We sell household floor care in Brazil and want a robot that vacuums and mops, with a dock that charges it and empties its dust.
Buyers have tiled and wooden floors, with pet hair, grit and splashed water. They want to handle dust only every few weeks.

1. Volume is 60,000 sets a year, at a middle price.
2. The robot maps the home by day or in the dark and finds its own way back to the dock.
3. The robot is at most 110 mm high and 370 mm across, brush tips aside. The closed dock is at most 300 mm wide, 200 mm deep and 350 mm high.
4. The set weighs at most 7 kg, and the filled robot at most 4 kg.
5. One pass vacuums a path at least 140 mm wide and mops one at least 220 mm wide.
6. The robot carries at least 0.2 litre of dust and 0.25 litre of water, together up to 0.4 kg. The dock stores 2 litres of dust, closed off from the user.
7. Suction reaches 10 kPa with the inlet shut.
8. One charge lasts 3.1 hours at the lowest suction. Recharging takes at most 8 hours.
9. The robot drives at 0.25 m/s or more and crosses door strips 5 mm high. It stops at stairs and when lifted, and feels knocks from the front and both front quarters.
10. The dock runs on 220 V, draws at most 630 W and has a two-pin NBR 14136 plug. Its suction runs only when it is ready to catch dust and closed. Housings round mains parts are flame-retardant.
11. Filling water and washing the mops stay manual. Everything that clogs with hair or needs emptying comes out without tools.
12. We mould plastics and assemble by hand. We machine no metal in series, and our toolroom can look after at most eight different gears.

**Design reasoning**

**What the brief loads and limits**

I size for a filled robot of 4 kg, or 39 N.

- **Door strip:** a 70 mm wheel meets a 5 mm step with a lever of √(2 × 35 × 5 − 5²) = 18 mm. With all the weight on two wheels, that is 19.6 N × 18 mm = 0.35 N m each.
- **Energy:** 3.1 h at a budget of 24 W (blower 8, roller 5, wheels 3, mops 3, side brush 1, electronics 4) is 74 Wh. Eight 18650 cells hold 14.4 V × 5.2 Ah = 75 Wh. Four would last half as long.
- **Blocked dock duct:** the bag chamber and its lid must bear 20 kPa. The lid has ribs every 24 mm for this; the stress in both has to be worked out before release.

**Fitting everything into a 330 mm circle**

| Question | Chosen | Rejected, and why |
|---|---|---|
| Mapping | Lidar in a turret, top at 96 mm | A camera needs light. A lidar inside the body sees only through windows. |
| Mopping | Two driven 120 mm discs, 124 mm apart | A dragged pad does not scrub. One 220 mm disc behind the roller would reach 233 mm behind the axle, and the body ends at 165. |
| Emptying | Suction through a port in the bin's rear face | A port on top competes with turret and deck. Lifting the bin out needs a mechanism in the dock. |
| Dust store | Disposable bag | An open bin in the dock brings the user back to the dust. |
| Gearing | One train for wheels, mops and side brush | Separate trains for the three duties, plus the roller's, need up to 15 kinds of gear. The limit is eight. |

The roller lies just ahead of the axle, with the battery in front of it and the bin behind. The mop gearboxes stand either side of the bin's narrow keel, and its wings pass over them. The blower is at the left rear and the pump at the right.

**One gear train, five axes**

Three stages of 12 to 45 teeth, module 0.7, give 3.75³ = 52.7 to 1. The roller needs speed, so it has two stages: 45/12 × 30/18 = 6.25 to 1. The robot has 23 gears of six kinds.

| Axis | Needs | Gets |
|---|---|---|
| Wheel | 0.35 N m on the strip | 0.35 N m at 80 rpm. At the 0.8 A limit, 0.8 × 0.0246 × 52.7 × 0.7 = 0.73 N m |
| Mop | 3 N × 0.6 × 43 mm = 0.08 N m | 0.25 N m at 180 rpm |
| Side brush | about 0.05 N m | 0.05 N m at about 170 rpm |
| Roller | 3 N at a 20 mm blade tip = 0.06 N m | 0.06 N m at 1,400 rpm |

The efficiencies, the friction and the brush loads are estimates to be tested. The 24 W budget counts on lighter loads than these on average.

The wheel gearbox is itself the swing arm and lets the wheel drop 27 mm. The wheel's middle plane lies at the inner end of the 16 mm axle bush, 7.8 mm from its middle. The mean pressure of 20 N / (6 × 16 mm) = 0.2 MPa therefore rises to 0.2 × (1 + 6 × 7.8 / 16) = 0.8 MPa at that end. At the current limit the gear's tooth force, 0.73 N m / 15.75 mm = 46 N at 15 mm from the middle, adds up to 46 / 96 × (1 + 6 × 15 / 16) = 3.2 MPa. Sintered bronze bears the 4 MPa together. Mop, brush and roller outputs run in 8 × 12 × 3.5 ball bearings.

**Staying on the floor and off the stairs**

The belly clears the floor by 11 mm. Two skids beside the caster end 4 mm above the floor, so a 5 mm strip lifts the nose and leaves the caster a 4 mm step. The roller floats in its own frame, and each mop disc floats 3 mm up and 1.5 mm down on a spring.

Cliff sensors sit 44 mm ahead of the caster wheel and 32 mm ahead of the tyres' contact. Stopping from 0.29 m/s within 32 mm takes 0.29² / (2 × 0.032) = 1.3 m/s², or 5 N at 4 kg. The wheels give 20 N at their rated torque.

Two more sensors watch the way backward, because the robot backs into its dock and 3.5 kg falling downstairs can hurt someone. The tail's edge has no room for them: the mops cover its corners and the bin's keel its middle. They sit behind the wheels, 66 mm behind the tyres' contact and 18 mm clear of the mops. The tail hangs 99 mm over a stair when they see it, but the mops' front 29 mm still rest on the floor. Stopping within these takes 0.29² / (2 × 0.029) = 1.5 m/s², or 6 N.

The bumper slides back 3.5 mm and swings about its nose post. A knock from either side therefore moves a flag into a light barrier.

**Dust, water and air**

A partition divides the bin into dust and water. It bends from x = −22 to x = 8 between the central inlet and the central emptying port, which both open on the dust side. The robot's suction holds the port's rubber flap shut, and the dock's suction lifts it.

In the dock, a soft mouth leads through a floor duct and a 32 mm bore riser to the bag. A 600 W fan sits under the bag, between foam rings. A bag switch and a lid switch must both agree before the fan's relay closes.

**Materials and how each family is made**

| Family | Material | Process and what it asks |
|---|---|---|
| Chassis, bin, gear cases, wheel housings | ABS | Injection moulded; walls about 2 mm, 0.6° draft |
| Top shell, bumper, turret guard | PC-ABS, for knocks | Injection moulded; slides for side openings |
| Wheel arms and covers, caster fork | PA6-GF30, for stiffness | Injection moulded |
| Windows, smoked dock front | PC, PC V0 | Injection moulded in polished moulds |
| Dock shells, soleplate, bag chamber, fan cup | V0 grades of PC-ABS, ABS, PP | Injection moulded |
| Gears | Acetal, PA6 | Injection moulded; gated on the face, clear of the teeth |
| Axles, spindles, caster stem | Stainless 430 | Cold headed, with grooves and knurls rolled: no machining, and magnets hold it |
| Riser, roller tube | ABS V0, ABS | Extruded and sawn; constant section |
| Flat seals and pads | Foam, EPDM, felt; the dock's foam and felt are V0 grades | Die cut |
| Mouth, bellows, lid gasket | Silicone | Compression moulded |
| Charging contacts | Nickel-plated brass | Stamped |

Motors, lidar, blower, dock fan, pump, battery, mains supply, sensors, bearings, filter and bag are bought.

**Leads and hoses**

One main board lies at the front under a splash cover, with sockets along its edges. Looms run rearward past the wheel housings. The lidar's lead and the top shell's loom have loops of slack, so the shell can stand on edge while they are plugged in. Silicone hoses of 2 × 4 mm link tank, pump and two nozzles.

**Building and servicing**

Gearboxes, roller unit, bin and top shell are built aside. The chassis takes gearboxes, wheel housings, blower, pump and main board from above, and caster, roller, battery and mops from below. Seven screws from below close the top shell. The dock is built upward from its soleplate.

Mops, side brush and caster pull off magnets. The roller drops out once its latched guard is off. The bin unlatches with a fingertip, and the bag lifts out.

**Check against the brief**

The model still lacks changes that points 5 to 8, 10 and 11 call for before release, the duct's hatch among them.

1. Volume: the processes suit 60,000 sets. Price: not costed; parts and moulds need quotes.
2. Mapping and homing: to be tested.
3. Size: met. The robot is 96 mm high (limit 110) and 333 mm across (370). The dock is 267 mm wide (300), 307 mm high (350) and about 181 mm deep (200) over hinges and contact pins.
4. Mass: 6.0 kg for the set, and about 3.1 + 0.4 = 3.5 kg for the filled robot. Both are estimates to be weighed.
5. Widths: vacuuming is met, with roller blades 152 mm long. Mopping covers 244 − 4 = 240 mm of pad against 220, but the pads' outer 5 mm lie under the discs' upturned rims and press only lightly. The firmly pressed width is 234 − 14 = 220 mm, with no margin; bending the rims up 1 mm further out would give 224. The mops leave a 4 mm strip between them, so a question to the buyer: do two bands count as one path?
6. Capacity: met. Dust is about 0.26 l (0.2 asked) and water about 0.29 l brimful (0.25). The bag has about 2.3 l of room in its chamber (2), three weeks' worth at 0.11 l a day, to be tested. Its 30 mm hole has no shutter in the model; the bag needs one to keep dust in when lifted out.
7. Suction: the blower is rated at just the 10 kPa asked, so any leak brings it below; a stronger one is needed. The path is to be tested; its tightest stretch is the flat duct to the blower, 40 × 6.5 mm at its mouth.
8. Run time: 75 / 24 = 3.1 h with a new battery, to be tested. That leaves no reserve for ageing, so the pack must change: 3 Ah cells of the same size give 86 / 24 = 3.6 h and charge in 6 / 1.1 = 5.5 h plus taper. As drawn, charging takes 5.2 / 1.1 = 4.7 h plus the final taper, to be tested against 8 h.
9. Speed: met, 80 rpm × π × 70 mm = 0.29 m/s. Strip crossing, stair stops, lift stops and bumper response: to be tested. The stair stops in reverse need 6 N of the wheels' 20 N; they are to be tested with a full load, with the mops on and off, because the tail then hangs over the stair.
10. Mains: the plug and both interlocks are in place. The 630 W limit is not shown to hold: the fan's 600 W and 1.1 A × 16.8 V = 18 W for charging leave 12 W for losses and electronics, so charging must pause while the fan runs. The housings round mains parts are V0. A fault in the fan could set a plain riser, felt or foam alight, so these are V0 grades too, with the foam's stiffness and airflow to be tested. Splashed water: the main board is covered and the mains supply enclosed; robot and dock still need a splash test.
11. Tool-free care: met for roller, side brush, mops, caster, bin, filter and bag. Missed for the drive wheels and the dock's duct, which stay fixed. Before release the duct needs a hatch that opens by hand and keeps the fan off while it is open; its place, a seal that bears 20 kPa and a third switch for the fan's relay have to be worked out. The wheels have no room to slide off, so a question to the buyer: may hair be cut from them in place?
12. Making: met, with six kinds of gear and no machined metal.

Trade-offs I accept:

- The mops end 43 mm short of a side wall. The brush tips end 5 mm short of it, on the right side only.
- The mops do not lift, so they come off before the robot crosses rugs. With the mops off and a full load, the tail may lean about 1.2° onto a rear skid.
- The open dock lid needs about 30 mm of space behind the hinges to stay up by itself.

Still open:

- All loads at their limits draw 11.3 A, close to the 12 A fuse. With the battery down to 12 V, the blower's 50 W take 0.7 A more and reach it, so the controller must throttle the blower then. If the stronger blower of point 7 draws more, the fuse has to be checked again.

design.py (build123d, millimetres) builds the pieces and their assembly, and ends with product, the parts list, where each made piece names the folder of its shop programs. Its other words: bodies: what moves as one, the first standing still; joins: how the copies of a body hold; joints: a tree, each at 0 in the pose drawn; stops: copies that meet at the end of a range; couples: gears, screws, belts and cables; followers: pushed along until they touch; springs: their two ends; cables: drawn only; order: each copy with the way it comes from, and how far; show: about six seconds of the product at work; bends: pressed aside as the other moves; limbs: a latch, tab or flap that bends as part of its piece; yearly: how many are made in a year; spec: the ratings, loads, sizes and flows of such a product; drives: what moves each axis; tools: tool points with their payload. Part 1 of 5:

FILE: design.py
"""Robot vacuum and mop with a lidar turret, standing at its self-emptying dock.

The robot's centre is the origin and it drives toward -y; its left side is +x. The dock stands behind it.
"""
import functools
import math

from build123d import *

LEFT, RIGHT = 1, -1
SIDES = (LEFT, RIGHT)


def polar(radius, bearing):
    """A point in plan; the bearing counts from the robot's nose toward its left."""
    return radius * math.sin(math.radians(bearing)), -radius * math.cos(math.radians(bearing))


def both(*points):
    """Points in plan, then their mirror images on the right."""
    return [(side * x, y) for side in SIDES for x, y in points]


# ---- Mouldings and screws
DRAFT = 0.6
WALL, THIN = 2.2, 1.8
PILOT, CLEAR, BOSS = 2.3, 3.3, 6.4                      # for 2.9 thread-forming screws
SMALL_PILOT, SMALL_CLEAR, SMALL_BOSS = 1.75, 2.5, 5     # for 2.2 thread-forming screws
SINK, SINK_DEPTH, SINK_BELOW = 4.4, 1.1, 0.4            # heads on the underside lie below the face
PRESS, GLUE = 0.04, 0.1                                 # interference of press fits, play of glued seats

# ---- Robot, outside
BODY_R, SKIRT_Z, SHOULDER_Z, RIM_Z = 165, 20, 74.5, 78
RIM_R = 161
DECK_R, DECK_Z, PLATE_Z = 155, 73, 75
PLATE_R, PLATE_T = 152.5, 2
TURRET_Y, TURRET_R, TURRET_Z, TURRET_HOLE = -15, 35, 96, 77
TURRET_SLOT_Z, TURRET_POST, TURRET_RING_R, CAP_D, CAP_T = 87, 4.8, 37.4, 63, 0.5
KEYS_Y, KEYS_L, KEYS_W, KEY_ARM = -99, 52, 17, 24
BUMPER_END_Y, BUMPER_LIP_R, FLANK_Y = 10, 159, 14
STRIP_BEARING, STRIP_Z, STRIP_TOP, STRIP_PROUD = 73, 18, 30, 1.6
FRONT_WINDOW, FRONT_WINDOW_Z = (65, 30), 52
SIDE_WINDOW, SIDE_WINDOW_Z, SIDE_WINDOW_BEARING = (19, 37), 46, 80
PANE_T = 1.6
VENT_D, VENT_Y, VENT_Z, VENT_PITCH, VENT_ROWS, VENT_COLUMNS = 2.6, 38.5, 26.5, (8.6, 3.85), 11, 6
BRUSH_AT, BRUSH_R, BRUSH_ARMS, BRUSH_PHASE = (-87, -104), 73, 4, 236

# ---- Chassis
BELLY_Z, BELLY_R, LEDGE_Z, LEDGE_R = 11, 136, 20.4, 148
FLOOR_Z = BELLY_Z + WALL
NOSE_R, WAIST_R, TAIL_R = 149.3, 160, 162.4
POST_Z, BUMPER_TRAVEL, BUMPER_FLOAT = 64, 3.5, 1.1      # the bumper gives backward, and to either side
BUMPER_POST_R, BUMPER_POST_BEARINGS = 143, (-53, 15, 53)
BUMPER_POSTS = [polar(BUMPER_POST_R, bearing) for bearing in BUMPER_POST_BEARINGS]
SHELL_POSTS = BUMPER_POSTS + both((146, 47), (78, 130))
STRIP_BOSS_R, STRIP_BOSS_BEARINGS = 156, (-45, -27, 27, 45)
BUMPER_SPRING_X, BUMPER_SPRING_Z, BUMPER_SPRING_Y = BUMPER_POSTS[2][0], 54, (-108, -91)
BARRIERS = both((BUMPER_POSTS[2][0], -72))
BARRIER_EAR, BARRIER_Z, BEAM_Z, FLAG_GAP = 7, 66.5, 67.6, 1.2
TURRET_TRAVEL, TURRET_EAR_Z, TURRET_BARRIER_R, TURRET_BARRIER_BEARING = 1.5, DECK_Z - 2, 43.5, 110
BARRIER_PLACES = [*(Pos(*at) for at in BARRIERS), Pos(0, TURRET_Y) * Rot(0, 0, TURRET_BARRIER_BEARING - 180) * Pos(0, TURRET_BARRIER_R)]
BARRIER_SCREWS = [tuple((place * Pos(0, BARRIER_EAR)).position)[:2] for place in BARRIER_PLACES]
CLIFF_R, CLIFF_BEARING, SIDE_CLIFF = 153, 8, (149.3, -32)      # 44 ahead of the caster; 32 ahead of the tyres and 25 outside them
TAIL_CLIFF = (156, 115)                                 # radius and bearing: 66 behind the tyres' contact and 18 clear of the mops
CLIFF_PLACES = [place for side in SIDES for place in (Rot(0, 0, side * CLIFF_BEARING - 90) * Pos(CLIFF_R, 0), Pos(side * SIDE_CLIFF[0], SIDE_CLIFF[1]))]
CLIFF_PLACES += [Rot(0, 0, side * TAIL_CLIFF[1] - 90) * Pos(TAIL_CLIFF[0], 0) for side in SIDES]
CLIFF_NOSE, CLIFF_BODY = (6, 12), (8, 14)
FRONT_SENSOR_Y, FRONT_SENSOR_Z, FRONT_SENSOR_EARS = -143, 43, 15.5
WALL_SENSORS, WALL_SENSOR_Z, WALL_SENSOR_EAR = both((151.5, -27)), 34, 10
RECEIVER_X, RECEIVER_Y, RECEIVER_Z, RECEIVER_D = 70, 148, 62, 6
SPEAKER_AT, SPEAKER_D, SPEAKER_Z = (0, 48), 28, FLOOR_Z + 1.5      # its rim lies on a ledge, so that the cone clears the grille
CONTACT_X, CONTACT_Z, CONTACT_TOP, CONTACT_W, CONTACT_T, CONTACT_SCREW_R = 50, 23.5, 28, 12, 0.4, 156
CONTACT_FACE, CONTACT_TAG, CONTACT_WIRE_R = BODY_R - 0.55, 8, 150.5
CONTACT_BEARING = math.degrees(math.asin(CONTACT_X / BODY_R))
BATTERY_AT, BATTERY, BATTERY_ROOF = (12, -70), (135, 38, 38), 54.1
BATTERY_BLOCK, BATTERY_BLOCK_Z, ALCOVE_Z = (18, 11), 33.6, 36      # the pack's contact block stands proud of its cells, in an alcove of the bay
BATTERY_SOCKET_AT, BATTERY_SOCKET, BLADE_PITCH, SOCKET_EARS, SOCKET_EAR_Z = (40, -96.5), (12, 4.4), 4, 9.4, 40.5
SOCKET_SCREWS = [(BATTERY_SOCKET_AT[0] + side * SOCKET_EARS, BATTERY_SOCKET_AT[1]) for side in SIDES]
BATTERY_SCREWS = [(BATTERY_AT[0] + side * 75, BATTERY_AT[1]) for side in SIDES]
CASTER_Y, CASTER_D, CASTER_W, CASTER_TRAIL, CASTER_TOP, STEM_D = -115, 20, 14, 7.5, 24.5, 4
CASTER_ROOF, CASTER_HUB, STEM_L, STEM_HEAD = 25.3, (9, 33.3), 20, (7, 1.4)
STEM_Z = CASTER_TOP - WALL - 0.1
SKID_X, SKID_W, SKID_Z, SKID_Y = 21.5, 2.4, 4, (-134, -116, -106, -95)      # runners that lift the nose until a sill is a step of 4 to the caster
TAIL_SKID_Z, TAIL_SKID_Y = 2.5, (107, 120, 126, 135.5)      # a runner between the mops carries a full tank when they are taken off, and keeps their spindles off the floor
LIDAR_BOSS_R, LIDAR_Z, LIDAR_EAR_Z = 43, 58, 60
LIDAR_SCREWS = [(x, y + TURRET_Y) for x, y in (polar(LIDAR_BOSS_R, 45 + 90 * k) for k in range(4))]
BOARD_Z, BOARD_T = 59, 1.6
BOARD_OUTLINE = [(-60, -55), (-60, -106), (-14, -106), (-14, -126), (66, -126), (84, -104), (84, -55)]
BOARD_SCREWS = [(-48, -62), (74, -62), (0, -86), (60, -112)]
BOARD_PEGS = [(x, -59.84) for x in (38.65, 43.35, 55.65, 63.35)]     # for the Micro-Fit 3.0 sockets
KEY_X, SPLASH_Z, SOCKET_Z = 13, 70.7, 63
SOCKETS = {     # the main board's sockets: the middle of each mouth, on the board's edge, and the way it faces
    "battery": ((59.5, -55), (0, 1)), "blower": ((41, -55), (0, 1)), "roller": ((20, -55), (0, 1)), "left mop": ((12, -55), (0, 1)),
    "contacts": ((4, -55), (0, 1)), "speaker": ((-4, -55), (0, 1)), "right mop": ((-12, -55), (0, 1)), "pump": ((-20, -55), (0, 1)),
    "lidar": ((-39, -55), (0, 1)), "top shell": ((-60, -62.5), (-1, 0)), "left wheel": ((84, -77), (1, 0)), "left sensors": ((84, -94), (1, 0)),
    "right wheel": ((-60, -79), (-1, 0)), "right sensors": ((-60, -95), (-1, 0)), "side brush": ((-46, -106), (0, -1)), "front sensor": ((25, -126), (0, -1))}

# ---- Gear trains: every geared axis shares one tooth size, one motor face and one pinion
MODULE, SHIFT, BACKLASH, FACE = 0.7, 0.3, 0.14, 4
PINION_TEETH, WHEEL_TEETH = 12, 45
STAGE = MODULE * (PINION_TEETH + WHEEL_TEETH) / 2
TRAIN = 3 * STAGE
LEVELS = (2.2, 6.7, 11.2)                               # gear planes, from the motor's face
CASE_DEPTH, CASE_R, CASE_NOSE_R = 15.6, 18.7, 14.2
GEAR_PIN, PIN_SEAT, HEX, HUB_D = 2.5, 0.7, 5, 8
BEARING_OD, BEARING_W = 12, 3.5                         # MR128
MOTOR_D, MOTOR_L, SHORT_MOTOR_L, MOTOR_HOLES, MOTOR_PILOT, MOTOR_SHAFT, MOTOR_TAGS = 24.4, 30.8, 18.4, 17, 6.4, 2, 19   # the 370 face
MOTOR_THREAD = 4
ARM_SCREWS = [(6, 15.6), (6, -15.6), (TRAIN + 20, 0)]
BOX_SCREWS = [(6, 15.6), (6, -15.6), (TRAIN + 13, -15.4)]
BOX_EARS, BOX_EAR_LEVEL = [(-18.5, 0), (TRAIN + 23, 0)], 3.2
SPINDLE_L, SPINDLE_COLLAR, SPINDLE_BUSH, MAGNET = 13.6, (6.4, 5.3), (5, 8, 4), (4, 2)
SPINDLE_JOURNAL, SHOULDER = (SPINDLE_BUSH[0] - 0.04, SPINDLE_BUSH[2] - 0.2), (9.2, 0.4)      # the gears' shoulders bear on the inner rings

# ---- Wheels
WHEEL_D, WHEEL_W, TRACK, TYRE_T, TREADS = 70, 18, 230, 5, 20
ARM_X, ARM_RISE, ARM_SWING = 124.6, 5, 27.5
PIVOT_Y, PIVOT_Z = -TRAIN * math.cos(math.radians(ARM_RISE)), WHEEL_D / 2 + TRAIN * math.sin(math.radians(ARM_RISE))
SLEEVE_D, TRUNNION_D, AXLE_D, BUSH = 27.6, 9, 6, (10, 16)
HORN_L, HORN_LEAN, HORN_W, HORN_X = 25.5, 14, 7, 138.2
HORN_Y, HORN_Z = PIVOT_Y - HORN_L * math.sin(math.radians(HORN_LEAN)), PIVOT_Z + HORN_L * math.cos(math.radians(HORN_LEAN))
WELL_X, WELL_Y, WELL_ROOF = (104.6, 142.6), (-75.4, 37), 60.6
WELL_SCREWS = [(126, -83.5), (134, 45), (96.5, 29)]
WELL_SCREWS_ALL = both(*WELL_SCREWS)
ARM_SPRING_L, FINGER_R, FINGER_LEAD, FINGER_D, FINGER_L = 70, 23.2, 8, 3, 12.6      # the horn's finger works the drop switch
DROP_SWITCH, DROP_SWITCH_X, PLUNGER_OFFSET, PLUNGER_TRAVEL, PLUNGER_PRESS = (13.3, 6.5, 5.3), 126, 3.3, 2.1, 1.5
DROP_SWITCH_Y = PIVOT_Y + FINGER_R * math.sin(math.radians(ARM_SWING - HORN_LEAN - FINGER_LEAD)) + FINGER_D / 2 - PLUNGER_PRESS + PLUNGER_TRAVEL + 0.2
DROP_SWITCH_Z = WELL_ROOF + DROP_SWITCH[2] / 2

# ---- Roller
ROLLER_Y, ROLLER_D, ROLLER_X, HOOD_WALL_X = -10, 40, (-85, 72), -95
ROLLER_Z, ROLLER_TUBE, ROLLER_SLOTS, PLUG_T = ROLLER_D / 2, (26, 16), 6, 2.5
HOOD_R, HOOD_Z, ROLLER_BOX_X, ROLLER_BOX_LEAN, ROLLER_BOX_DEPTH = 21.5, 7, 75, 28, 11.4
ROLLER_TEETH = (18, 30)
ROLLER_TRAIN = STAGE + MODULE * sum(ROLLER_TEETH) / 2
ROLLER_BOX_SCREWS = [(13.2, 11), (13.2, -11)]
ROLLER_COVER_SCREWS = [(6, 15.6), (6, -15.6)]
FRAME_PIVOT, FRAME_PEG, FRAME_SADDLES, FRAME_SWING = (-55, 19), 4, (93.4, -89.8), 2.9
LATCH_XS, SQUARE, SQUARE_GRIP = (-55, 50), 5.5, 6.5
RAMP_Y, RAMP_RISE = (-44.6, -27), 6.8                   # the guard's nose rises above the belly
SCRAPER_Y, SCRAPER_T, SCRAPER_TABS, SCRAPER_TAB = 9, 1, range(-77, 65, 28), 8
INLET_X, INLET_Z = (-18, 32), (36, 50)

# ---- Mops, bin, air and water
MOP_AT, MOP_D, MOP_PAD_T, MOP_HEADING, MOP_FLOAT = (62, 97), 120, 3, 108.5, (-1.5, 3)
CAGE_R, CAGE_Z, CAGE_WALL, DRIVER_R, SPLINES = 17.6, (1, 9), 1.2, (13, 16), 6
MOP_BOX_Z, BRUSH_BOX_Z, BRUSH_HEADING = 30.8, 45.4, 160
MAGNET_PRESS = 0.1                                      # acetal takes no glue: this grip alone holds a mop's magnet when the mop is pulled off
BIN_X, BIN_Y, BIN_Z, KEEL_X, KEEL_Z = 62, (24, 154), (33.1, 70.7), 38.4, 23
PARTITION = [(-22, 23), (-22, 40), (8, 62), (8, 128), (-22, 148), (-22, 155)]
PARTITION_T = (2.8, 1.96)                               # at its root and at its top
PORT, PORT_Z, FLAP_T, FLAP_WEB, FLAP_HINGE_Z = (33, 16), 38.5, 4, 1.2, 48.8
GRIP, GRIP_X, GRIP_Z = (19, 16), 36, 60                 # finger holes in the bin's face
BIN_MAGNET_AT, HALL, DIRECTOR = (-30, 50), (8, 12, 3), 0.4
MOUTH, MOUTH_Z, LATCH_CATCH_Y = (40, 26), 40.5, 159.8
OUTLET_Y, OUTLET_Z = (57, 97), (58, 64.5)
FILTER_X, FILTER_Y, FILTER_Z, FILTER_RIM = (44.7, 57.3), (42, 128), (BIN_Z[0] + THIN, 67.8), 3.4
FOAM, FOAM_SQUEEZE = 4, 1.4                             # foam gaskets, drawn at their free thickness
SEAL_GAP, SEAL_SQUEEZE = 1.2, 0.3                       # the dust lid's rubber ring
VALVE_X, VALVE_Y, VALVE_Z, VALVE_D, PROBE, FILLER_AT, FILLER_D = -30, 24.4, 29, 6, (3, 4), (-38, 100), 14
PLUG_TAB, INLET_FLAP, INLET_FLAP_ROOT = (21, 9), (53, 21, 0.5), 4
TRAY_SCREWS = both((50, 32), (54, 133))
BLOWER_AT, BLOWER_D, BLOWER_Z, BLOWER_INLET, GROMMET = (105, 77), 60, (32, 55), 26, 1.5
BLOWER_SCREWS = [(BLOWER_AT[0] + x, BLOWER_AT[1] + y) for x, y in (polar(34.5, bearing) for bearing in (30, 170, 215))]
PUMP_AT, PUMP_Z, PUMP_EARS, PUMP_BARBS = (-112, 76), 33, 20, [(10, -11), (10, 11), (-10, 11)]
NOZZLES, NOZZLE_Z = both((92, 92)), 18

# ---- Dock, outside
DOCK_W, DOCK_FRONT, DOCK_BACK, DOCK_H = 267, 166.5, 324.5, 307
FRONT_R, SIDE_R, SIDE_Y, FRONT_CORNER, BACK_CORNER = 350, 2000, 258, 27, 18
DOCK_WALL, FOOT_T, SEAM_Z, SEAM_GAP, DOCK_DECK_Z, LID_Z = 2.6, 1.5, 162, 0.5, 293.5, 294.2
SMOKED_TOP, SMOKED_END_Y = 142, 213
RECESS_W, RECESS_Z, RECESS_Y, RECESS_END_Y = (154, 74), (66, 103), 184, 178.5
SMOKED_SEAM_Z, SMOKED_RIBS = 64.4, (10, 31, 72, 82, 113, 123)
FASCIA_W, FASCIA_Z, FASCIA_SAG, FASCIA_CORNERS, FASCIA_T = 243, (114, 290.5), 17, (28, 34), 2.6
LIGHT, LIGHT_Z = (25, 5), 264.5
NOTCH_W, NOTCH_H, NOTCH_DEPTH = (48, 35), 6.5, 4

# ---- Dock, inside
SOLE_Z, CHAMBER_Z, CHAMBER_INSET, CHAMBER_WALL, FLANGE_INSET = 4, 166, 12.7, 3, 9.5
LID_RIBS = range(-96, 97, 24)                           # with the chamber's thick wall they bear the 20 kPa of a blocked duct
SHELL_SCREWS = both((125, 232), (100, 316.5))
SMOKED_SCREWS, SMOKED_TAB_Z = both((88, 189)), 12
FEET = both((108, 208), (112, 303))
FASCIA_PEGS, PEG_D = both((90, 265), (90, 185)), 4
PEG_ROOM = 1.5                                          # play in the slot and the wide holes, for the two mouldings' shrinkage
HINGE_Y, HINGE_Z, HINGE_X, HINGE_PIN, LID_SWING, LID_REST = 328, 297, 70, 3, 100, (8.3, 3.5)
FAN_AT, FAN_D, FAN_Z, RING, RING_SQUEEZE = (22, 258), 106, (70, 160.4), (70, 44, 8), 2.4
CUP_R, CUP_Z = 59, 62
CUP_POSTS = [(FAN_AT[0] + x, FAN_AT[1] + y) for x, y in (polar(45, bearing) for bearing in (60, 150, 240))]
CUP_SCREWS = [(FAN_AT[0] + x, FAN_AT[1] + y) for x, y in (polar(61.5, bearing) for bearing in (0, 120, 240))]
RISER_AT, RISER_D, RISER_WALL, RISER_Z = (-92, 250), 36, 2, (59.5, 174)
DUCT_Y, DUCT_FLOOR, DUCT_TOP = 190, 24.5, 59.5
HOLDER_X, HOLDER_TOP, BAG_INLET_Z, HOLDER_RECESS = -70, 245, 222, 1.3
HOLDER_SCREWS = [(RISER_AT[0], RISER_AT[1] + side * 27) for side in SIDES]
BEACON_Y, BEACON_Z, BEACON, BEACON_HOLES = 196, 85, (76, 32), 32
BEACON_SOCKETS = {"supply": (-31, -1), "contacts": (31, -1), "lamp": (14, 1), "bag": (-14, 1), "lid": (-26, 1)}      # x, and whether it faces up or down
BEAM_X, MASK, MASK_Y, MASK_PEGS, MASK_PEG_D = 2.6, (4.6, 14), 187, [(0, -5), (0, 5)], 2.2      # the two beams overlap by 2 degrees to each side
MOTOR_FILTER, MOTOR_FILTER_AT, MOTOR_FILTER_Z, BAG_Z = (118, 62, 4), (FAN_AT[0], FAN_AT[1] - 6), CHAMBER_Z + 5, CHAMBER_Z + 12
BAG_SWITCH_AT, LID_MAGNET_AT = (HOLDER_X + 2.85 + PLUNGER_OFFSET, RISER_AT[1] + 26), (4.7 - DOCK_W / 2, SIDE_Y)
UPSTAND_INSET, LIP_INSET, LIP_Z, LIP_T, LIP_PRESS = 14.3, 8, 298, 0.7, 0.3      # the lid's seal
SUPPLY_AT, SUPPLY, SUPPLY_Z = (-70, 296), (84, 36), 12
SUPPLY_SCREWS = [(SUPPLY_AT[0] + i * 38, SUPPLY_AT[1] + j * 14) for i in SIDES for j in SIDES]
CORD_X, CORD_Z, CORD_D, PLUG_AT = 5, 24, 5, (-90, 372)
EXHAUST_XS, EXHAUST_Z = range(28, 101, 6), (22, 58)

FRONT = Plane.XZ                                        # sketches of x and z; its height runs toward -y
SIDE = Plane.YZ                                         # sketches of y and z; its height runs toward +x


# ======== Sketches and features that the mouldings share

def outline(*corners):
    """A face through corners (x, y), or (x, y, radius) where it is rounded."""
    face = Face(Wire.make_polygon([corner[:2] for corner in corners]))
    for x, y, *radius in corners:
        if radius and radius[0]:
            face = face.fillet_2d(radius[0], [face.vertices().sort_by_distance((x, y, 0))[0]])
    return face if face.normal_at().Z > 0 else -face


def rect(x0, x1, y0, y1, radius=0):
    return outline((x0, y0, radius), (x1, y0, radius), (x1, y1, radius), (x0, y1, radius))


def panel(width, height, at=(0, 0), radius=0):
    return rect(at[0] - width / 2, at[0] + width / 2, at[1] - height / 2, at[1] + height / 2, radius)


def disc(diameter, at=(0, 0)):
    return Face(Wire.make_circle(diameter / 2, Plane((*at, 0))))


def filled(edges):
    """The face inside a loop of lines and arcs, looking up."""
    plain = [Edge.make_line(e @ 0, e @ 1) if (e @ 0.5 - (e @ 0 + e @ 1) / 2).length < 1e-5
             else Edge.make_three_point_arc(e @ 0, e @ 0.5, e @ 1) for e in edges]
    face = Face(Wire(plain))
    return face if face.normal_at().Z > 0 else -face


def stroke(width, *points):
    """A band with round ends along a line of points."""
    if len(points) == 2:
        a, b = map(Vector, points)
        return Plane((a + b) / 2, x_dir=b - a, z_dir=(0, 0, 1)).location * wrap((-(b - a).length / 2, width / 2), ((b - a).length / 2, width / 2))
    return filled(Wire.make_polygon(points, close=False).offset_2d(width / 2).edges())


def oval(width, height, at=(0, 0)):
    x, y = max(width - height, 0) / 2, max(height - width, 0) / 2
    return stroke(min(width, height), (at[0] - x, at[1] - y), (at[0] + x, at[1] + y))


def hexagon(flats):
    return outline(*(polar(flats / math.sqrt(3), 30 + 60 * k) for k in range(6)))


def inset(face, by):
    return filled(face.outer_wire().offset_2d(-by).edges())


def wrap(*circles):
    """The outline of a band drawn taut round circles (x, radius) on the x axis."""
    spot = lambda circle, angle: (circle[0] + circle[1] * math.cos(angle), circle[1] * math.sin(angle))
    angles = [math.acos((a[1] - b[1]) / (b[0] - a[0])) for a, b in zip(circles, circles[1:])]
    arc = lambda circle, a, b: Edge.make_three_point_arc(spot(circle, a), spot(circle, (a + b) / 2), spot(circle, b))
    edges = [arc(circles[0], angles[0], 2 * math.pi - angles[0]), arc(circles[-1], -angles[-1], angles[-1])]
    for side in SIDES:
        edges += [Edge.make_line(spot(a, side * t), spot(b, side * t)) for a, b, t in zip(circles, circles[1:], angles)]
        edges += [arc(circle, side * a, side * b) for circle, a, b in zip(circles[1:], angles, angles[1:])]
    return filled(edges)


def prism(sketch, start, end, draft=DRAFT, on=Plane.XY):
    """A sketch extruded from one height to another; it narrows by the draft on the way."""
    solid = Solid.extrude(Pos(0, 0, start) * sketch.face(), (0, 0, end - start))
    if draft:
        walls = [face for face in solid.faces() if abs(face.normal_at().Z) < 1e-6]
        solid = solid.draft(walls, Plane((0, 0, start), z_dir=(0, 0, end - start)), draft)
    return on.location * solid


def turned(*profile, at=(0, 0)):
    """A profile of (radius, height) points, revolved about an upright axis."""
    section = Face(Wire.make_polygon([(0, r, z) for r, z in profile]))
    return Pos(*at) * Solid.revolve(section, 360, Axis.Z)


def pad(sketch, start, end, draft=DRAFT, on=Plane.XY):
    add(prism(sketch, start, end, draft, on))


def pocket(sketch, start, end, draft=DRAFT, on=Plane.XY):
    add(prism(sketch, start, end, draft, on), mode=Mode.SUBTRACT)


def trim(sketch, start, end, draft=DRAFT, on=Plane.XY):
    add(prism(sketch, start, end, draft, on), mode=Mode.INTERSECT)


def bosses(points, diameter, start, end, draft=DRAFT, on=Plane.XY):
    add([prism(disc(diameter, at), start, end, draft, on) for at in points])


def holes(points, diameter, start, end, draft=0, on=Plane.XY):
    add([prism(disc(diameter, at), start, end, draft, on) for at in points], mode=Mode.SUBTRACT)


def pilot(at, diameter, mouth, bottom):
    """A blind hole for a thread-forming screw, with a lead-in."""
    way, r = math.copysign(1, bottom - mouth), diameter / 2
    return turned((0, mouth), (r + 0.3, mouth), (r + 0.03, mouth + way * 0.4), (r + 0.03 - 0.009 * abs(bottom - mouth), bottom), (0, bottom), at=at)


def pilots(points, diameter, mouth, bottom):
    add([pilot(at, diameter, mouth, bottom) for at in points], mode=Mode.SUBTRACT)


def countersinks(points, face, through, below=0):
    way = math.copysign(1, through - face)
    head = face + way * below
    mouth = [(0, face), (SINK / 2, face), (SINK / 2, head)] if below else [(0, face), (SINK / 2, face)]
    profile = [*mouth, (SMALL_CLEAR / 2, head + way * (SINK - SMALL_CLEAR) / 2), (SMALL_CLEAR / 2, through), (0, through)]
    add([turned(*profile, at=at) for at in points], mode=Mode.SUBTRACT)


def pillars(*rows, small=False):
    """Screw pillars in rows of (points, base, top), base being the floor's underside; tall ones are cored from below."""
    diameter, bore, depth = (SMALL_BOSS, SMALL_PILOT, 7.1) if small else (BOSS, PILOT, 8.5)
    each = [(at, base, top, diameter + 0.02 * (top - base)) for points, base, top in rows for at in points]
    add([prism(disc(foot, at), base, top) for at, base, top, foot in each])
    add([*[pilot(at, bore, top, max(top - depth, base + 1)) for at, base, top, _ in each],
         *[prism(disc(foot - 3, at), base, top - depth - 1.5) for at, base, top, foot in each if top - base > depth + 5]], mode=Mode.SUBTRACT)


def flipped(part):
    with BuildPart() as other_hand:
        add(part.mirror(Plane.YZ))
    return other_hand.part


# ======== Where the gear trains lie. Each has its motor face at z = 0, and runs along x from motor to output

def arm_plane(side):
    rise = math.radians(ARM_RISE)
    return Plane((side * ARM_X, PIVOT_Y, PIVOT_Z), x_dir=(0, math.cos(rise), -math.sin(rise)), z_dir=(side, 0, 0))


def box_plane(output, heading, height):
    way = Vector(1, 0, 0).rotate(Axis.Z, heading)
    return Plane(Vector(*output, height) - way * TRAIN, x_dir=way, z_dir=(0, 0, -1))


ARMS = [arm_plane(side) for side in SIDES]
BOXES = [box_plane(MOP_AT, MOP_HEADING, MOP_BOX_Z), box_plane((-MOP_AT[0], MOP_AT[1]), 180 - MOP_HEADING, MOP_BOX_Z),
         box_plane(BRUSH_AT, BRUSH_HEADING, BRUSH_BOX_Z)]
ROLLER_BOX_WAY = Vector(0, 0, -1).rotate(Axis.X, ROLLER_BOX_LEAN)
ROLLER_BOX = Plane(Vector(ROLLER_BOX_X, ROLLER_Y, ROLLER_Z) - ROLLER_BOX_WAY * ROLLER_TRAIN, x_dir=ROLLER_BOX_WAY, z_dir=(1, 0, 0))


def spot(plane, x, y, z=0):
    return tuple(plane.from_local_coords((x, y, z)))


def box_ears(box):
    return [spot(box, *ear)[:2] for ear in BOX_EARS]


# ======== Robot: shells

def skin_r(z):
    """The outer radius of bumper and flanks, which lean in by the draft."""
    return BODY_R - (z - SKIRT_Z) * math.tan(math.radians(DRAFT))


def drum(inward, bottom=SKIRT_Z, top=RIM_Z):
    """All that lies inside the robot's side wall, from so far behind its outer face."""
    return prism(disc(2 * (skin_r(bottom) - inward)), bottom, top)


def vent_pins(side):
    spots = [(VENT_Y + (column + row % 2 / 2) * VENT_PITCH[0], VENT_Z + row * VENT_PITCH[1])
             for row in range(VENT_ROWS) for column in range(VENT_COLUMNS - row % 2)]
    reach = lambda y: side * math.sqrt((BODY_R - 4.5) ** 2 - y ** 2)
    return [prism(disc(VENT_D, at), reach(at[0]), side * (BODY_R + 2), 0, SIDE) for at in spots]


def receiver_pin(side):
    return prism(disc(RECEIVER_D + GLUE, (side * RECEIVER_X, RECEIVER_Z)), -141, -BODY_R - 30, 0, FRONT)


def bin_opening():
    return prism(rect(-BIN_X - 1.1, BIN_X + 1.1, 140, 175), SKIRT_Z - 1, DECK_Z - 0.1)


def flank_plan():
    corners = [(170, FLANK_Y + 14), (160, FLANK_Y), (-160, FLANK_Y), (-170, FLANK_Y + 14), (-170, 170), (170, 170)]
    return outline(*corners)


def tongue_plan(side):
    """The tongue that shows in the gap behind the bumper's end."""
    corners = [(156.2, -4), (158.5, -4), (158.5, FLANK_Y - 2), (162.2, FLANK_Y + 6), (159.6, FLANK_Y + 6), (156.2, FLANK_Y - 1)]
    return outline(*[(side * x, y) for x, y in corners])


def tongue_root(side):
    return rect(side * 152, side * 158.4, -4, FLANK_Y + 5)


def make_top_shell():
    """The deck under the glossy plate, with the rim and the perforated flanks of the rear half."""
    with BuildPart() as shell:
        add(turned((DECK_R - 3, DECK_Z), (DECK_R - 3, PLATE_Z), (PLATE_R + 1, PLATE_Z), (RIM_R - 2.5, RIM_Z), (RIM_R, RIM_Z),
                   (skin_r(SHOULDER_Z), SHOULDER_Z), (BODY_R, SKIRT_Z), (BODY_R - WALL, SKIRT_Z), (skin_r(73.6) - WALL, 73.6),
                   (RIM_R - 0.9, RIM_Z - 2.1), (RIM_R - 2, RIM_Z - 2.1), (DECK_R - 0.8, DECK_Z)))
        trim(flank_plan(), SKIRT_Z, RIM_Z)
        pad(disc(2 * DECK_R), DECK_Z, PLATE_Z, 0)
        for side in SIDES:
            pad(tongue_plan(side), PLATE_Z, LEDGE_Z + WALL + 0.4, 0.51)
            pad(tongue_root(side), DECK_Z, PLATE_Z, 0)
            for plan in (tongue_plan(side), tongue_root(side) - disc(2 * DECK_R + 2)):
                add(prism(plan & inset(flank_plan(), 0.6), PLATE_Z, RIM_Z - 2, 0) & mid_wall())
        # The bin's opening and the rib that its latch catches
        add(bin_opening(), mode=Mode.SUBTRACT)
        pad(rect(-10, 10, LATCH_CATCH_Y + 0.2, 162.6), RIM_Z - 2, DECK_Z - 0.1)
        bosses(SHELL_POSTS, BOSS + 0.1, PLATE_Z - 0.3, POST_Z)
        pilots(SHELL_POSTS, PILOT, POST_Z, DECK_Z + 0.4)
        bosses(BARRIER_SCREWS, SMALL_BOSS, DECK_Z, BARRIER_Z)
        pilots(BARRIER_SCREWS, SMALL_PILOT, BARRIER_Z, DECK_Z + 0.4)
        bosses(LIDAR_SCREWS, SMALL_BOSS + 0.4, DECK_Z, LIDAR_EAR_Z)      # they carry the lidar and guide its guard
        pilots(LIDAR_SCREWS, SMALL_PILOT, LIDAR_EAR_Z, LIDAR_EAR_Z + 7)
        holes([(0, TURRET_Y)], TURRET_HOLE - 0.4, DECK_Z, PLATE_Z)
        pocket(oval(KEYS_L + 0.8, KEYS_W + 0.8, (0, KEYS_Y)), DECK_Z, PLATE_Z, 0)
        holes(both((KEY_X, KEYS_Y + KEY_ARM + 4)), 2.6, DECK_Z, PLATE_Z)
        for side in SIDES:
            add([*vent_pins(side), receiver_pin(side)], mode=Mode.SUBTRACT)
    return shell.part


def top_plate_holes():
    return disc(TURRET_HOLE, (0, TURRET_Y)), oval(KEYS_L + 0.6, KEYS_W + 0.6, (0, KEYS_Y))


def make_top_plate():
    with BuildPart() as plate:
        with BuildSketch():
            Circle(PLATE_R)
            add(top_plate_holes(), mode=Mode.SUBTRACT)
        extrude(amount=PLATE_T)
    return plate.part


def turret_flag(start):
    """The flag's plan, from a radius into the turret's light barrier."""
    return Rot(0, 0, TURRET_BARRIER_BEARING - 90) * rect(start, TURRET_BARRIER_R + 2, -0.8, 0.8)


def make_turret_guard():
    """The cap on four posts over the lidar. It floats on four springs, and a knock tips its flag out of a light barrier."""
    ring_top, bore = PLATE_Z + PLATE_T - 0.3, TURRET_R + 0.6
    with BuildPart() as guard:
        add(turned((0, TURRET_Z - CAP_T), (CAP_D / 2 + 0.1, TURRET_Z - CAP_T), (CAP_D / 2 + 0.1, TURRET_Z), (TURRET_R - 2.6, TURRET_Z),
                   (TURRET_R - 0.1, TURRET_Z - 3), (TURRET_R, TURRET_SLOT_Z), (TURRET_R - 2, TURRET_SLOT_Z), (TURRET_R - 2.1, TURRET_Z - 3.7),
                   (TURRET_R - 3.3, TURRET_Z - 2.4), (0, TURRET_Z - 2.4)))
        add(turned((bore, TURRET_EAR_Z), (TURRET_RING_R, TURRET_EAR_Z), (TURRET_RING_R - 0.1, ring_top - 0.5), (TURRET_RING_R - 0.6, ring_top), (bore - 0.1, ring_top)))
        post = turned((TURRET_R - 1.8, PLATE_Z), (TURRET_R + 1.4, PLATE_Z), (TURRET_R + 1.2, ring_top), (TURRET_R - 0.06, TURRET_SLOT_Z + 1),
                      (TURRET_R - 1.95, TURRET_SLOT_Z + 1)) & prism(rect(0, 40, -TURRET_POST / 2, TURRET_POST / 2), TURRET_SLOT_Z + 1, PLATE_Z)
        with PolarLocations(0, 4):
            add(post)
        # Eyes that ride on the top shell's bosses, legs that stop on the lidar's ears, and the flag
        with PolarLocations(0, 4, start_angle=45):
            pad(stroke(9, (bore, 0), (LIDAR_BOSS_R, 0)) - disc(2 * bore + 1), TURRET_EAR_Z, DECK_Z, 0)
            pad(rect(bore + 0.1, TURRET_RING_R + 0.1, -2, 2), TURRET_EAR_Z, LIDAR_EAR_Z + TURRET_TRAVEL)
            holes([(LIDAR_BOSS_R, 0)], SMALL_BOSS + 0.8, TURRET_EAR_Z, DECK_Z)
        pad(turret_flag(bore + 0.1) & disc(2 * TURRET_RING_R - 0.1), TURRET_EAR_Z, BEAM_Z + 0.7, 0)
        pad(turret_flag(bore + 0.1), BEAM_Z + 0.7, BEAM_Z - 2, 0)
    return guard.part


def make_turret_cap():
    with BuildPart() as cap:
        with BuildSketch():
            Circle(CAP_D / 2)
        extrude(amount=CAP_T)
    return cap.part


KEY_Z, SWITCH_H, KEY_GAP, KEY_SWING = DECK_Z - 1.2, 5, 0.45, 1.6      # the gap over the switch outlasts the mouldings' scatter


def make_keypad():
    """Both keys, each on a spring arm, with a stem down to its switch on the main board."""
    with BuildPart() as keys:
        for side in SIDES:
            cap = oval(KEYS_L, KEYS_W) & rect(side * 0.25, side * KEYS_L, -KEYS_W, KEYS_W)
            pad(cap, KEY_Z, PLATE_Z + PLATE_T)
            pocket(inset(cap.face(), 1.4), KEY_Z, PLATE_Z + PLATE_T - 1.6)
            pocket(rect(0, side * KEYS_L, -KEYS_W, -2), KEY_Z, KEY_Z + 0.6, 0)
            pad(panel(5, KEY_ARM - 6, (side * KEY_X, KEY_ARM / 2 + 4.5)), KEY_Z, DECK_Z - 0.2, 0)
            bosses([(side * KEY_X, 0)], 3, PLATE_Z + 0.5, BOARD_Z + BOARD_T + SWITCH_H + KEY_GAP)
        pad(rect(-20, 20, KEY_ARM, KEY_ARM + 8, 1.5), KEY_Z, DECK_Z, 0)
        bosses(both((KEY_X, KEY_ARM + 4)), 2.4, DECK_Z, PLATE_Z - 0.3, 0)       # locating pegs
    return keys.part


def front_window_steel():
    return prism(oval(*FRONT_WINDOW, (0, FRONT_WINDOW_Z)), BODY_R + 0.5, BODY_R - 7.5, 14, FRONT)


def side_window_steel(side):
    x, y = polar(BODY_R, SIDE_WINDOW_BEARING)
    return prism(oval(*SIDE_WINDOW, (y, SIDE_WINDOW_Z)), side * (x + 1.5), side * (x - 5.5), 14, SIDE)


def mid_wall():
    """All that lies inside the middle of the bumper's wall: ribs end there."""
    return turned((0, SKIRT_Z), (BODY_R - 1.6, SKIRT_Z), (skin_r(SHOULDER_Z) - 1.6, SHOULDER_Z - 0.6), (RIM_R - 0.6, RIM_Z - 1.4), (0, RIM_Z - 1.4))


def spine(place, bottom):
    """An upright rib inside the bumper: it fills the lip's shadow over whatever it carries."""
    return (place * prism(rect(-1.7, 1.7, -170, -140), RIM_Z - 2, bottom) & mid_wall()) - prism(disc(2 * BUMPER_LIP_R - 0.3), RIM_Z, bottom - 1)


def bumper_plan():
    return rect(-170, 170, -170, BUMPER_END_Y)


def eye_arm(bearing, width):
    return stroke(width, polar(BUMPER_POST_R + 3, bearing), polar(RIM_R + 1, bearing))


def eye_plan(post, width):
    """The nose's eye is a slot, about which the bumper can turn; the two at its shoulders are wider."""
    x, y = post
    if post == BUMPER_POSTS[1]:
        return stroke(width, (x, y - 0.15), (x, y - BUMPER_TRAVEL + 0.15))
    return panel(width + 2 * BUMPER_FLOAT - 0.3, width + BUMPER_TRAVEL - 0.3, (x, y - BUMPER_TRAVEL / 2), width / 2 - 0.2)


def flag_plan(barrier):
    return rect(barrier[0] - 0.7, barrier[0] + 0.7, BUMPER_POSTS[2][1] + 4.5, barrier[1] - FLAG_GAP)


def spring_seat(side):
    return rect(side * BUMPER_SPRING_X - 1.4, side * BUMPER_SPRING_X + 1.4, BUMPER_SPRING_Y[0] - 5, BUMPER_SPRING_Y[0])


def spring_peg(side):
    return rect(side * BUMPER_SPRING_X - 1.3, side * BUMPER_SPRING_X + 1.3, BUMPER_SPRING_Y[0] - 0.1, BUMPER_SPRING_Y[0] + 12)


STRIP_BOSSES, EYE = [polar(STRIP_BOSS_R, bearing) for bearing in STRIP_BOSS_BEARINGS], 10.4


def make_bumper():
    inner_top = skin_r(73.6) - WALL
    with BuildPart() as bumper:
        add(turned((BODY_R, SKIRT_Z + 1.3), (skin_r(SHOULDER_Z), SHOULDER_Z), (RIM_R, RIM_Z), (BUMPER_LIP_R, RIM_Z), (BUMPER_LIP_R, RIM_Z - WALL),
                   (RIM_R - 0.9, RIM_Z - WALL), (inner_top, 73.6), (BODY_R - WALL, SKIRT_Z)))
        trim(bumper_plan(), SKIRT_Z, RIM_Z, 1.5)
        # Slotted eyes that ride on the chassis posts
        for post, bearing in zip(BUMPER_POSTS, BUMPER_POST_BEARINGS):
            pad(eye_arm(bearing, 2), POST_Z + 0.2, DECK_Z - 1)
            add(spine(Rot(0, 0, bearing), POST_Z + 0.2))
            pad(eye_plan(post, EYE), POST_Z + 0.2, DECK_Z - 0.2)
            pocket(eye_plan(post, BOSS + 0.5), DECK_Z - 0.2, POST_Z + 0.2)
        for barrier in BARRIERS:       # flags that break the light barriers
            pad(flag_plan(barrier), POST_Z + 2, POST_Z + 5, 0)
        # Seats and pegs of the return springs, and bosses for the strip
        for side in SIDES:
            add(spine(Pos(side * BUMPER_SPRING_X, 40), BUMPER_SPRING_Z - 3.5))
            pad(spring_seat(side), BUMPER_SPRING_Z - 3.5, BUMPER_SPRING_Z + 3.5, 0.51)
            pad(spring_peg(side), BUMPER_SPRING_Z - 1.5, BUMPER_SPRING_Z + 1.5, 0)
        for bearing in STRIP_BOSS_BEARINGS:
            add(spine(Rot(0, 0, bearing), SKIRT_Z + 0.4))
            pad(stroke(1.6, polar(STRIP_BOSS_R + 2, bearing), polar(RIM_R + 2, bearing)), SKIRT_Z, SKIRT_Z + 6.5)
        bosses(STRIP_BOSSES, SMALL_BOSS + 0.4, SKIRT_Z, SKIRT_Z + 7)
        pilots(STRIP_BOSSES, SMALL_PILOT, SKIRT_Z, SKIRT_Z + 5.6)
        add([front_window_steel(), *map(side_window_steel, SIDES)], mode=Mode.SUBTRACT)
    return bumper.part


def strip_plan():
    return rect(-170, 170, -170, polar(BODY_R, STRIP_BEARING)[1])


def make_bumper_strip():
    """The lower strip: it wraps the bumper's bottom edge and closes the gap under it."""
    outer = BODY_R + STRIP_PROUD
    with BuildPart() as strip:
        add(turned((153, STRIP_Z), (RIM_R, STRIP_Z), (outer, SKIRT_Z + 0.4), (outer + 0.1, STRIP_TOP - 0.6), (outer - 0.4, STRIP_TOP),
                   (BODY_R + 0.2, STRIP_TOP), (BODY_R + 0.1, SKIRT_Z + 1.3), (BODY_R - WALL, SKIRT_Z), (153, SKIRT_Z)))
        trim(strip_plan(), STRIP_TOP, STRIP_Z)
        pocket(disc(2 * 157) & rect(-170, 170, -90, 0), SKIRT_Z, STRIP_Z, 0)       # room for the wheel arms
        for place in CLIFF_PLACES[:4:2]:       # the front cliff sensors look down through these
            add(place * prism(rect(-6, CLIFF_NOSE[0] / 2 + BUMPER_TRAVEL + 0.3, -8.5, 8.5, 1), SKIRT_Z, STRIP_Z, 0), mode=Mode.SUBTRACT)
        countersinks(STRIP_BOSSES, STRIP_Z, SKIRT_Z)
    return strip.part


def pane(size, height):
    """A dark pane that lies against the inside of the bumper, drawn at its nose."""
    with BuildPart() as window:
        add(drum(WALL))
        add(drum(WALL + PANE_T), mode=Mode.SUBTRACT)
        trim(oval(size[0] + 3, size[1] + 3, (0, height)), 150, BODY_R, 1, FRONT)
    return window.part


def make_front_window():
    return pane(FRONT_WINDOW, FRONT_WINDOW_Z)


def make_side_window():
    return pane(SIDE_WINDOW, SIDE_WINDOW_Z)


BRUSH_ARM_Z, BRUSH_KNEE, BRUSH_ROOT, TUFT = (6.4, 10), (21, -18), (36, -17), 2.2
BRUSH_NECK_Z, BRUSH_SOCKET_Z = BRUSH_BOX_Z - CASE_DEPTH - BEARING_W - 0.6, BRUSH_BOX_Z - LEVELS[2] - SPINDLE_L
TUFT_AIM = math.degrees(math.atan2(-BRUSH_ROOT[1], BRUSH_R - BRUSH_ROOT[0]))
TUFT_PLACE = Pos(*BRUSH_ROOT, BRUSH_ARM_Z[0]) * Rot(0, 0, TUFT_AIM)


def tuft_root(play=0):
    """The tuft's shank, and the crimp that keeps it from being pulled out of the hub"""
    half = [(-6.5 - play, TUFT / 2 + 0.4 + play), (-4.5 + play, TUFT / 2 + 0.4 + play), (-4.5 + play, TUFT / 2 + play), (10 * play, TUFT / 2 + play)]
    return outline(*half, *[(x, -y) for x, y in half[::-1]])

def make_brush_hub():
    """The side brush's hub: four swept arms, and a neck that a magnet holds on the hexagon spindle."""
    with BuildPart() as hub:
        pad(disc(24), *BRUSH_ARM_Z, 1)
        with PolarLocations(0, BRUSH_ARMS):
            pad(stroke(3.2, (8, -6), BRUSH_KNEE, (BRUSH_ROOT[0] - 7.2, BRUSH_ROOT[1] - 3.2)), *BRUSH_ARM_Z, 1)
            add(TUFT_PLACE * prism(rect(-9, 0, -2.5, 2.5, 0.6), 0, BRUSH_ARM_Z[1] - BRUSH_ARM_Z[0], 1))
            add(TUFT_PLACE * prism(tuft_root(GLUE / 2), 0, TUFT, 0), mode=Mode.SUBTRACT)
        pad(disc(9.8), BRUSH_ARM_Z[1], BRUSH_NECK_Z)
        pocket(disc(20), BRUSH_ARM_Z[0], BRUSH_ARM_Z[1] - THIN, 0)
        pocket(disc(5.6), BRUSH_ARM_Z[0], BRUSH_SOCKET_Z - MAGNET[1] - 1.2)
        pocket(Rot(0, 0, BRUSH_HEADING - BRUSH_PHASE) * hexagon(HEX + 0.15), BRUSH_NECK_Z, BRUSH_SOCKET_Z)
        holes([(0, 0)], MAGNET[0] + GLUE, BRUSH_SOCKET_Z, BRUSH_SOCKET_Z - MAGNET[1])
    return hub.part


def make_tuft():
    """A crimped bundle of nylon bristles, which fans out toward the floor."""
    length = math.dist(BRUSH_ROOT, (BRUSH_R, 0))
    with BuildPart() as tuft:
        with BuildSketch(SIDE):
            Rectangle(TUFT, TUFT, align=(Align.CENTER, Align.MIN))
        with BuildSketch(SIDE.offset(length)):
            with Locations((0, -BRUSH_ARM_Z[0])):
                Rectangle(9, 1.4, align=(Align.CENTER, Align.MIN))
        loft()
        pad(tuft_root(), 0, TUFT, 0)
    return tuft.part


# ======== Dock: shells

@functools.cache
def dock_plan(inward=0):
    """The dock's outline at the seam, where it is widest."""
    with BuildSketch() as plan:
        add(rect(-DOCK_W, DOCK_W, 0, DOCK_BACK))
        add(Pos(0, DOCK_FRONT + FRONT_R) * Rot(0, 0, 90) * disc(2 * FRONT_R), mode=Mode.INTERSECT)
        for side in SIDES:
            add(Pos(side * (DOCK_W / 2 - SIDE_R), SIDE_Y) * Rot(0, 0, 90) * disc(2 * SIDE_R), mode=Mode.INTERSECT)
        fillet(plan.vertices().sort_by(Axis.Y)[:2], FRONT_CORNER)
        fillet(plan.vertices().sort_by(Axis.Y)[-2:], BACK_CORNER)
    return inset(plan.face(), inward) if inward else plan.face()


def dock_body(inward, to):
    """All that lies inside the dock's wall between the seam and a height."""
    return prism(dock_plan(inward), SEAM_Z, to)


def rear_steel():
    """Exhaust slots and the cord's hole in the back wall."""
    slots = [oval(3, EXHAUST_Z[1] - EXHAUST_Z[0], (x, sum(EXHAUST_Z) / 2)) for x in EXHAUST_XS]
    cord = disc(10, (CORD_X, CORD_Z)) & panel(12, 9, (CORD_X, CORD_Z))
    return [prism(sketch, -DOCK_BACK - 2, -DOCK_BACK + 5, 0, FRONT) for sketch in (*slots, cord)]


def make_lower_shell():
    with BuildPart() as shell:
        add(dock_body(0, FOOT_T))
        pocket(panel(400, 400, (0, 250)), SEAM_Z - SEAM_GAP / 2, SEAM_Z, 0)
        pad(dock_plan(1.4), SEAM_Z - 1, SEAM_Z + 2.5, 0)        # the tongue that locates the upper shell
        add(prism(dock_plan(DOCK_WALL - 0.03), SEAM_Z + 2.5, FOOT_T), mode=Mode.SUBTRACT)
        pocket(rect(-150, 150, 150, SMOKED_END_Y + 0.8), FOOT_T, SMOKED_TOP, 0.51)
        for x, y in SHELL_SCREWS:       # lugs for the soleplate
            wall = (x * 1.05, y) if y < SIDE_Y else (x, y + 6)
            add(prism(stroke(SMALL_BOSS, (x, y), wall), SOLE_Z, SOLE_Z + 7) & dock_body(1, FOOT_T))
        pilots(SHELL_SCREWS, SMALL_PILOT, SOLE_Z, SOLE_Z + 5.5)
        add(rear_steel(), mode=Mode.SUBTRACT)
    return shell.part


def fascia_pins():
    """Holes for the status lamp and the fascia's pegs: at the top a round one places it and a slot levels it; the lower two are wide."""
    top_left, low_left, top_right, low_right = FASCIA_PEGS
    close, wide = PEG_D + GLUE, PEG_D + PEG_ROOM
    seats = [disc(close, top_left), oval(wide, close, top_right), disc(wide, low_left), disc(wide, low_right), disc(3 + GLUE, (0, LIGHT_Z))]
    return [prism(seat, -DOCK_FRONT + 2, -DOCK_FRONT - FRONT_R + math.sqrt(FRONT_R ** 2 - seat.center().X ** 2) - 5.5, 0, FRONT) for seat in seats]


def make_upper_shell():
    with BuildPart() as shell:
        add(dock_body(0, DOCK_DECK_Z))
        add(dock_body(DOCK_WALL, DOCK_DECK_Z - 2.4), mode=Mode.SUBTRACT)
        pocket(panel(400, 400, (0, 250)), SEAM_Z, SEAM_Z + SEAM_GAP / 2, 0)
        pocket(dock_plan(1.25), SEAM_Z, SEAM_Z + 2.5, 0)
        pocket(dock_plan(CHAMBER_INSET - 0.2), DOCK_DECK_Z - 3, DOCK_DECK_Z, 0)
        add(fascia_pins(), mode=Mode.SUBTRACT)
    return shell.part


def fascia_outline():
    half, (bottom, top) = FASCIA_W / 2, FASCIA_Z
    with BuildSketch() as sketch:
        with BuildLine():
            Polyline((-half, bottom + FASCIA_SAG), (-half, top), (half, top), (half, bottom + FASCIA_SAG))
            ThreePointArc((half, bottom + FASCIA_SAG), (0, bottom), (-half, bottom + FASCIA_SAG))
        make_face()
        fillet(sketch.vertices().sort_by(Axis.Y)[-2:], FASCIA_CORNERS[0])
        fillet(sketch.vertices().sort_by(Axis.Y)[:2], FASCIA_CORNERS[1])
    return sketch.face()


def bow(proud):
    """The cylinder of the dock's front, grown by so much."""
    return Pos(0, DOCK_FRONT + FRONT_R) * Rot(0, 0, 90) * prism(disc(2 * (FRONT_R + proud)), 0, DOCK_H, 0)


def make_fascia():
    with BuildPart() as fascia:
        add(bow(FASCIA_T))
        add(bow(0.05), mode=Mode.SUBTRACT)
        trim(fascia_outline(), -DOCK_FRONT - 24, -DOCK_FRONT + 5, 0, FRONT)
        fillet(fascia.faces().sort_by(SortBy.AREA)[-2:].sort_by(Axis.Y)[0].edges(), 1.6)
        for at in FASCIA_PEGS:
            add(prism(disc(PEG_D, at), -DOCK_FRONT, -DOCK_FRONT - 17, 0, FRONT) & bow(1))
        pocket(oval(*LIGHT, (0, LIGHT_Z)), -DOCK_FRONT - 3, -DOCK_FRONT + 5, 0, FRONT)
    return fascia.part


def make_light_guide():
    with BuildPart() as guide:
        pad(oval(LIGHT[0] - GLUE, LIGHT[1] - GLUE), 0, FASCIA_T - 0.5, 0)
    return guide.part


CONTACT_BARREL, BARREL_Y, BARREL_FLANGE = 9, (171, 190), (10.4, 2)


def recess(inward):
    """The faceted recess by which the lidar knows the dock."""
    (wide, narrow), (low, high) = RECESS_W, RECESS_Z
    slant = inward * 0.4
    with BuildPart() as hollow:
        half = [(narrow / 2 + slant, RECESS_Y + inward), (wide / 2 + inward, RECESS_END_Y + inward), (wide / 2 + inward + 0.6, 160)]
        pad(outline(*half, *[(-x, y) for x, y in half[::-1]]), 0, DOCK_H, 0)
        trim(rect(-wide, wide, low - inward, high + inward), -160, -RECESS_Y - 5, 2, FRONT)
    return hollow.part


def seam_groove():
    """The level V that runs round the smoked front."""
    skin, half = dock_plan((SEAM_Z - SMOKED_SEAM_Z) * math.tan(math.radians(DRAFT)) - 0.1), 0.7
    flanks = [prism(skin, SMOKED_SEAM_Z + side * half, SMOKED_SEAM_Z, 45) for side in SIDES]
    return prism(dock_plan(-1), SMOKED_SEAM_Z - half, SMOKED_SEAM_Z + half, 0).cut(*flanks)


def tab_pins():
    return [prism(disc(CLEAR, at), SMOKED_TAB_Z + 3, SMOKED_TAB_Z - 1, 0) for at in SMOKED_SCREWS]


def make_smoked_front():
    with BuildPart() as front:
        add(dock_body(0, FOOT_T))
        add(dock_body(DOCK_WALL, FOOT_T), mode=Mode.SUBTRACT)
        add(recess(DOCK_WALL) & dock_body(1, FOOT_T))
        add([recess(0), seam_groove()], mode=Mode.SUBTRACT)
        for side in SIDES:      # ribs that show through the corners
            add([prism(rect(side * (DOCK_W / 2 - 9), side * DOCK_W, z - 0.8, z + 0.8), -180, 2 - SMOKED_END_Y, 0.51, FRONT) & dock_body(1, FOOT_T) for z in SMOKED_RIBS])
        trim(outline((150, FOOT_T), (150, SMOKED_TOP - 0.2), (SMOKED_END_Y - 0.7, SMOKED_TOP - 0.2), (SMOKED_END_Y + 0.5, FOOT_T)), -150, 150, 0, SIDE)
        trim(rect(-150, 150, FOOT_T, SMOKED_TOP - 0.2), -SMOKED_END_Y - 1, -150, 0.51, FRONT)
        # Tabs, sleeves for the contacts, bosses for the beacon board and the mouth's window
        for x, y in SMOKED_SCREWS:
            add(prism(panel(14, 2.4, (x, SMOKED_TAB_Z + 1.15)), -170, -y - 5, 0.51, FRONT) & dock_body(1, FOOT_T))
        add(tab_pins(), mode=Mode.SUBTRACT)
        for side in SIDES:
            add(prism(disc(CONTACT_BARREL + 4, (side * CONTACT_X, CONTACT_Z)), -165, -BARREL_Y[1] + 8, on=FRONT) & dock_body(1, FOOT_T))
        holes(both((CONTACT_X, CONTACT_Z)), CONTACT_BARREL - PRESS, -160, -BARREL_Y[1], on=FRONT)
        holes(both((CONTACT_X, CONTACT_Z)), BARREL_FLANGE[0] + 0.2, -160, -BARREL_Y[0] - BARREL_FLANGE[1], on=FRONT)
        bosses(both((BEACON_HOLES, BEACON_Z)), SMALL_BOSS + 0.3, -RECESS_Y - 1, -BEACON_Y, on=FRONT)
        holes(both((BEACON_HOLES, BEACON_Z)), SMALL_PILOT + 0.1, -BEACON_Y, -RECESS_Y - 2.6, 0.51, FRONT)
        pocket(panel(MOUTH[0] + 10, MOUTH[1] + 10, (0, MOUTH_Z), 7), -160, -175, 1, FRONT)
    return front.part


def hinge_pin_steel(side):
    return prism(disc(HINGE_PIN - PRESS, (HINGE_Y, HINGE_Z)), side * (HINGE_X - 11), side * (HINGE_X + 11), 0, SIDE)


NOTCH_Y = DOCK_FRONT + 1.2 + NOTCH_DEPTH


def notch_steel():
    notch = outline((-NOTCH_W[0] / 2 - 1, LID_Z - 1), (-NOTCH_W[1] / 2 - 1, LID_Z + NOTCH_H, 4), (NOTCH_W[1] / 2 + 1, LID_Z + NOTCH_H, 4), (NOTCH_W[0] / 2 + 1, LID_Z - 1))
    return prism(notch, -DOCK_FRONT + 2, -NOTCH_Y, on=FRONT)


def make_dock_lid():
    under = DOCK_H - 2.4
    with BuildPart() as lid:
        pad(dock_plan(1.2), LID_Z, DOCK_H, 1)
        chamfer(lid.faces().sort_by(Axis.Z)[-1].edges(), 1.8)
        fillet(lid.faces().sort_by(Axis.Z)[-1].edges(), 3)
        pocket(dock_plan(3.6), LID_Z, under, 1)
        pad(rect(-NOTCH_W[0] / 2 - 2, NOTCH_W[0] / 2 + 2, DOCK_FRONT + 3.5, NOTCH_Y + 1.6, 0.5), under, LID_Z)
        add(notch_steel(), mode=Mode.SUBTRACT)
        # The rib that lies on the gasket's lip, ribs that also prop the chamber's walls, the magnet's boss and the hinge's forks
        pad(dock_plan(LIP_INSET - 0.6) - dock_plan(LIP_INSET + 1), under, LIP_Z - LIP_PRESS)
        struts = prism(dock_plan(CHAMBER_INSET + CHAMBER_WALL + 0.4), under, LID_Z + 0.2) + prism(dock_plan(LIP_INSET + 0.4), under, LIP_Z + 1, 0)
        add([prism(rect(x - 0.7, x + 0.7, DOCK_FRONT, DOCK_BACK), under, LID_Z) & struts for x in LID_RIBS])
        bosses([LID_MAGNET_AT], 6.4, under, LID_Z)
        holes([LID_MAGNET_AT], MAGNET[0] + GLUE, LID_Z, LID_Z + MAGNET[1])
        holes([LID_MAGNET_AT], 3.2, LID_Z, under, DRAFT)
        for side in SIDES:
            pocket(panel(10.6, 12, (side * HINGE_X, DOCK_BACK)), LID_Z, HINGE_Z + 4.2)
            for x in (side * HINGE_X - 7.3, side * HINGE_X + 7.3):
                add(prism(outline((DOCK_BACK - 2.5, LID_Z), (HINGE_Y + 3, LID_Z), (HINGE_Y + 3.4, HINGE_Z + 3.4, 3), (DOCK_BACK - 2.5, HINGE_Z + 4.5)), x - 3, x + 3, 0, SIDE)
                    & prism(panel(4, 30, (x, HINGE_Y)), LID_Z, DOCK_H))
            add(hinge_pin_steel(side), mode=Mode.SUBTRACT)
    return lid.part



def well(side, grow=0):
    x0, x1 = sorted(side * x for x in WELL_X)
    return rect(x0 - grow, x1 + grow, WELL_Y[0] - grow, WELL_Y[1] + grow, 1.5 + grow)
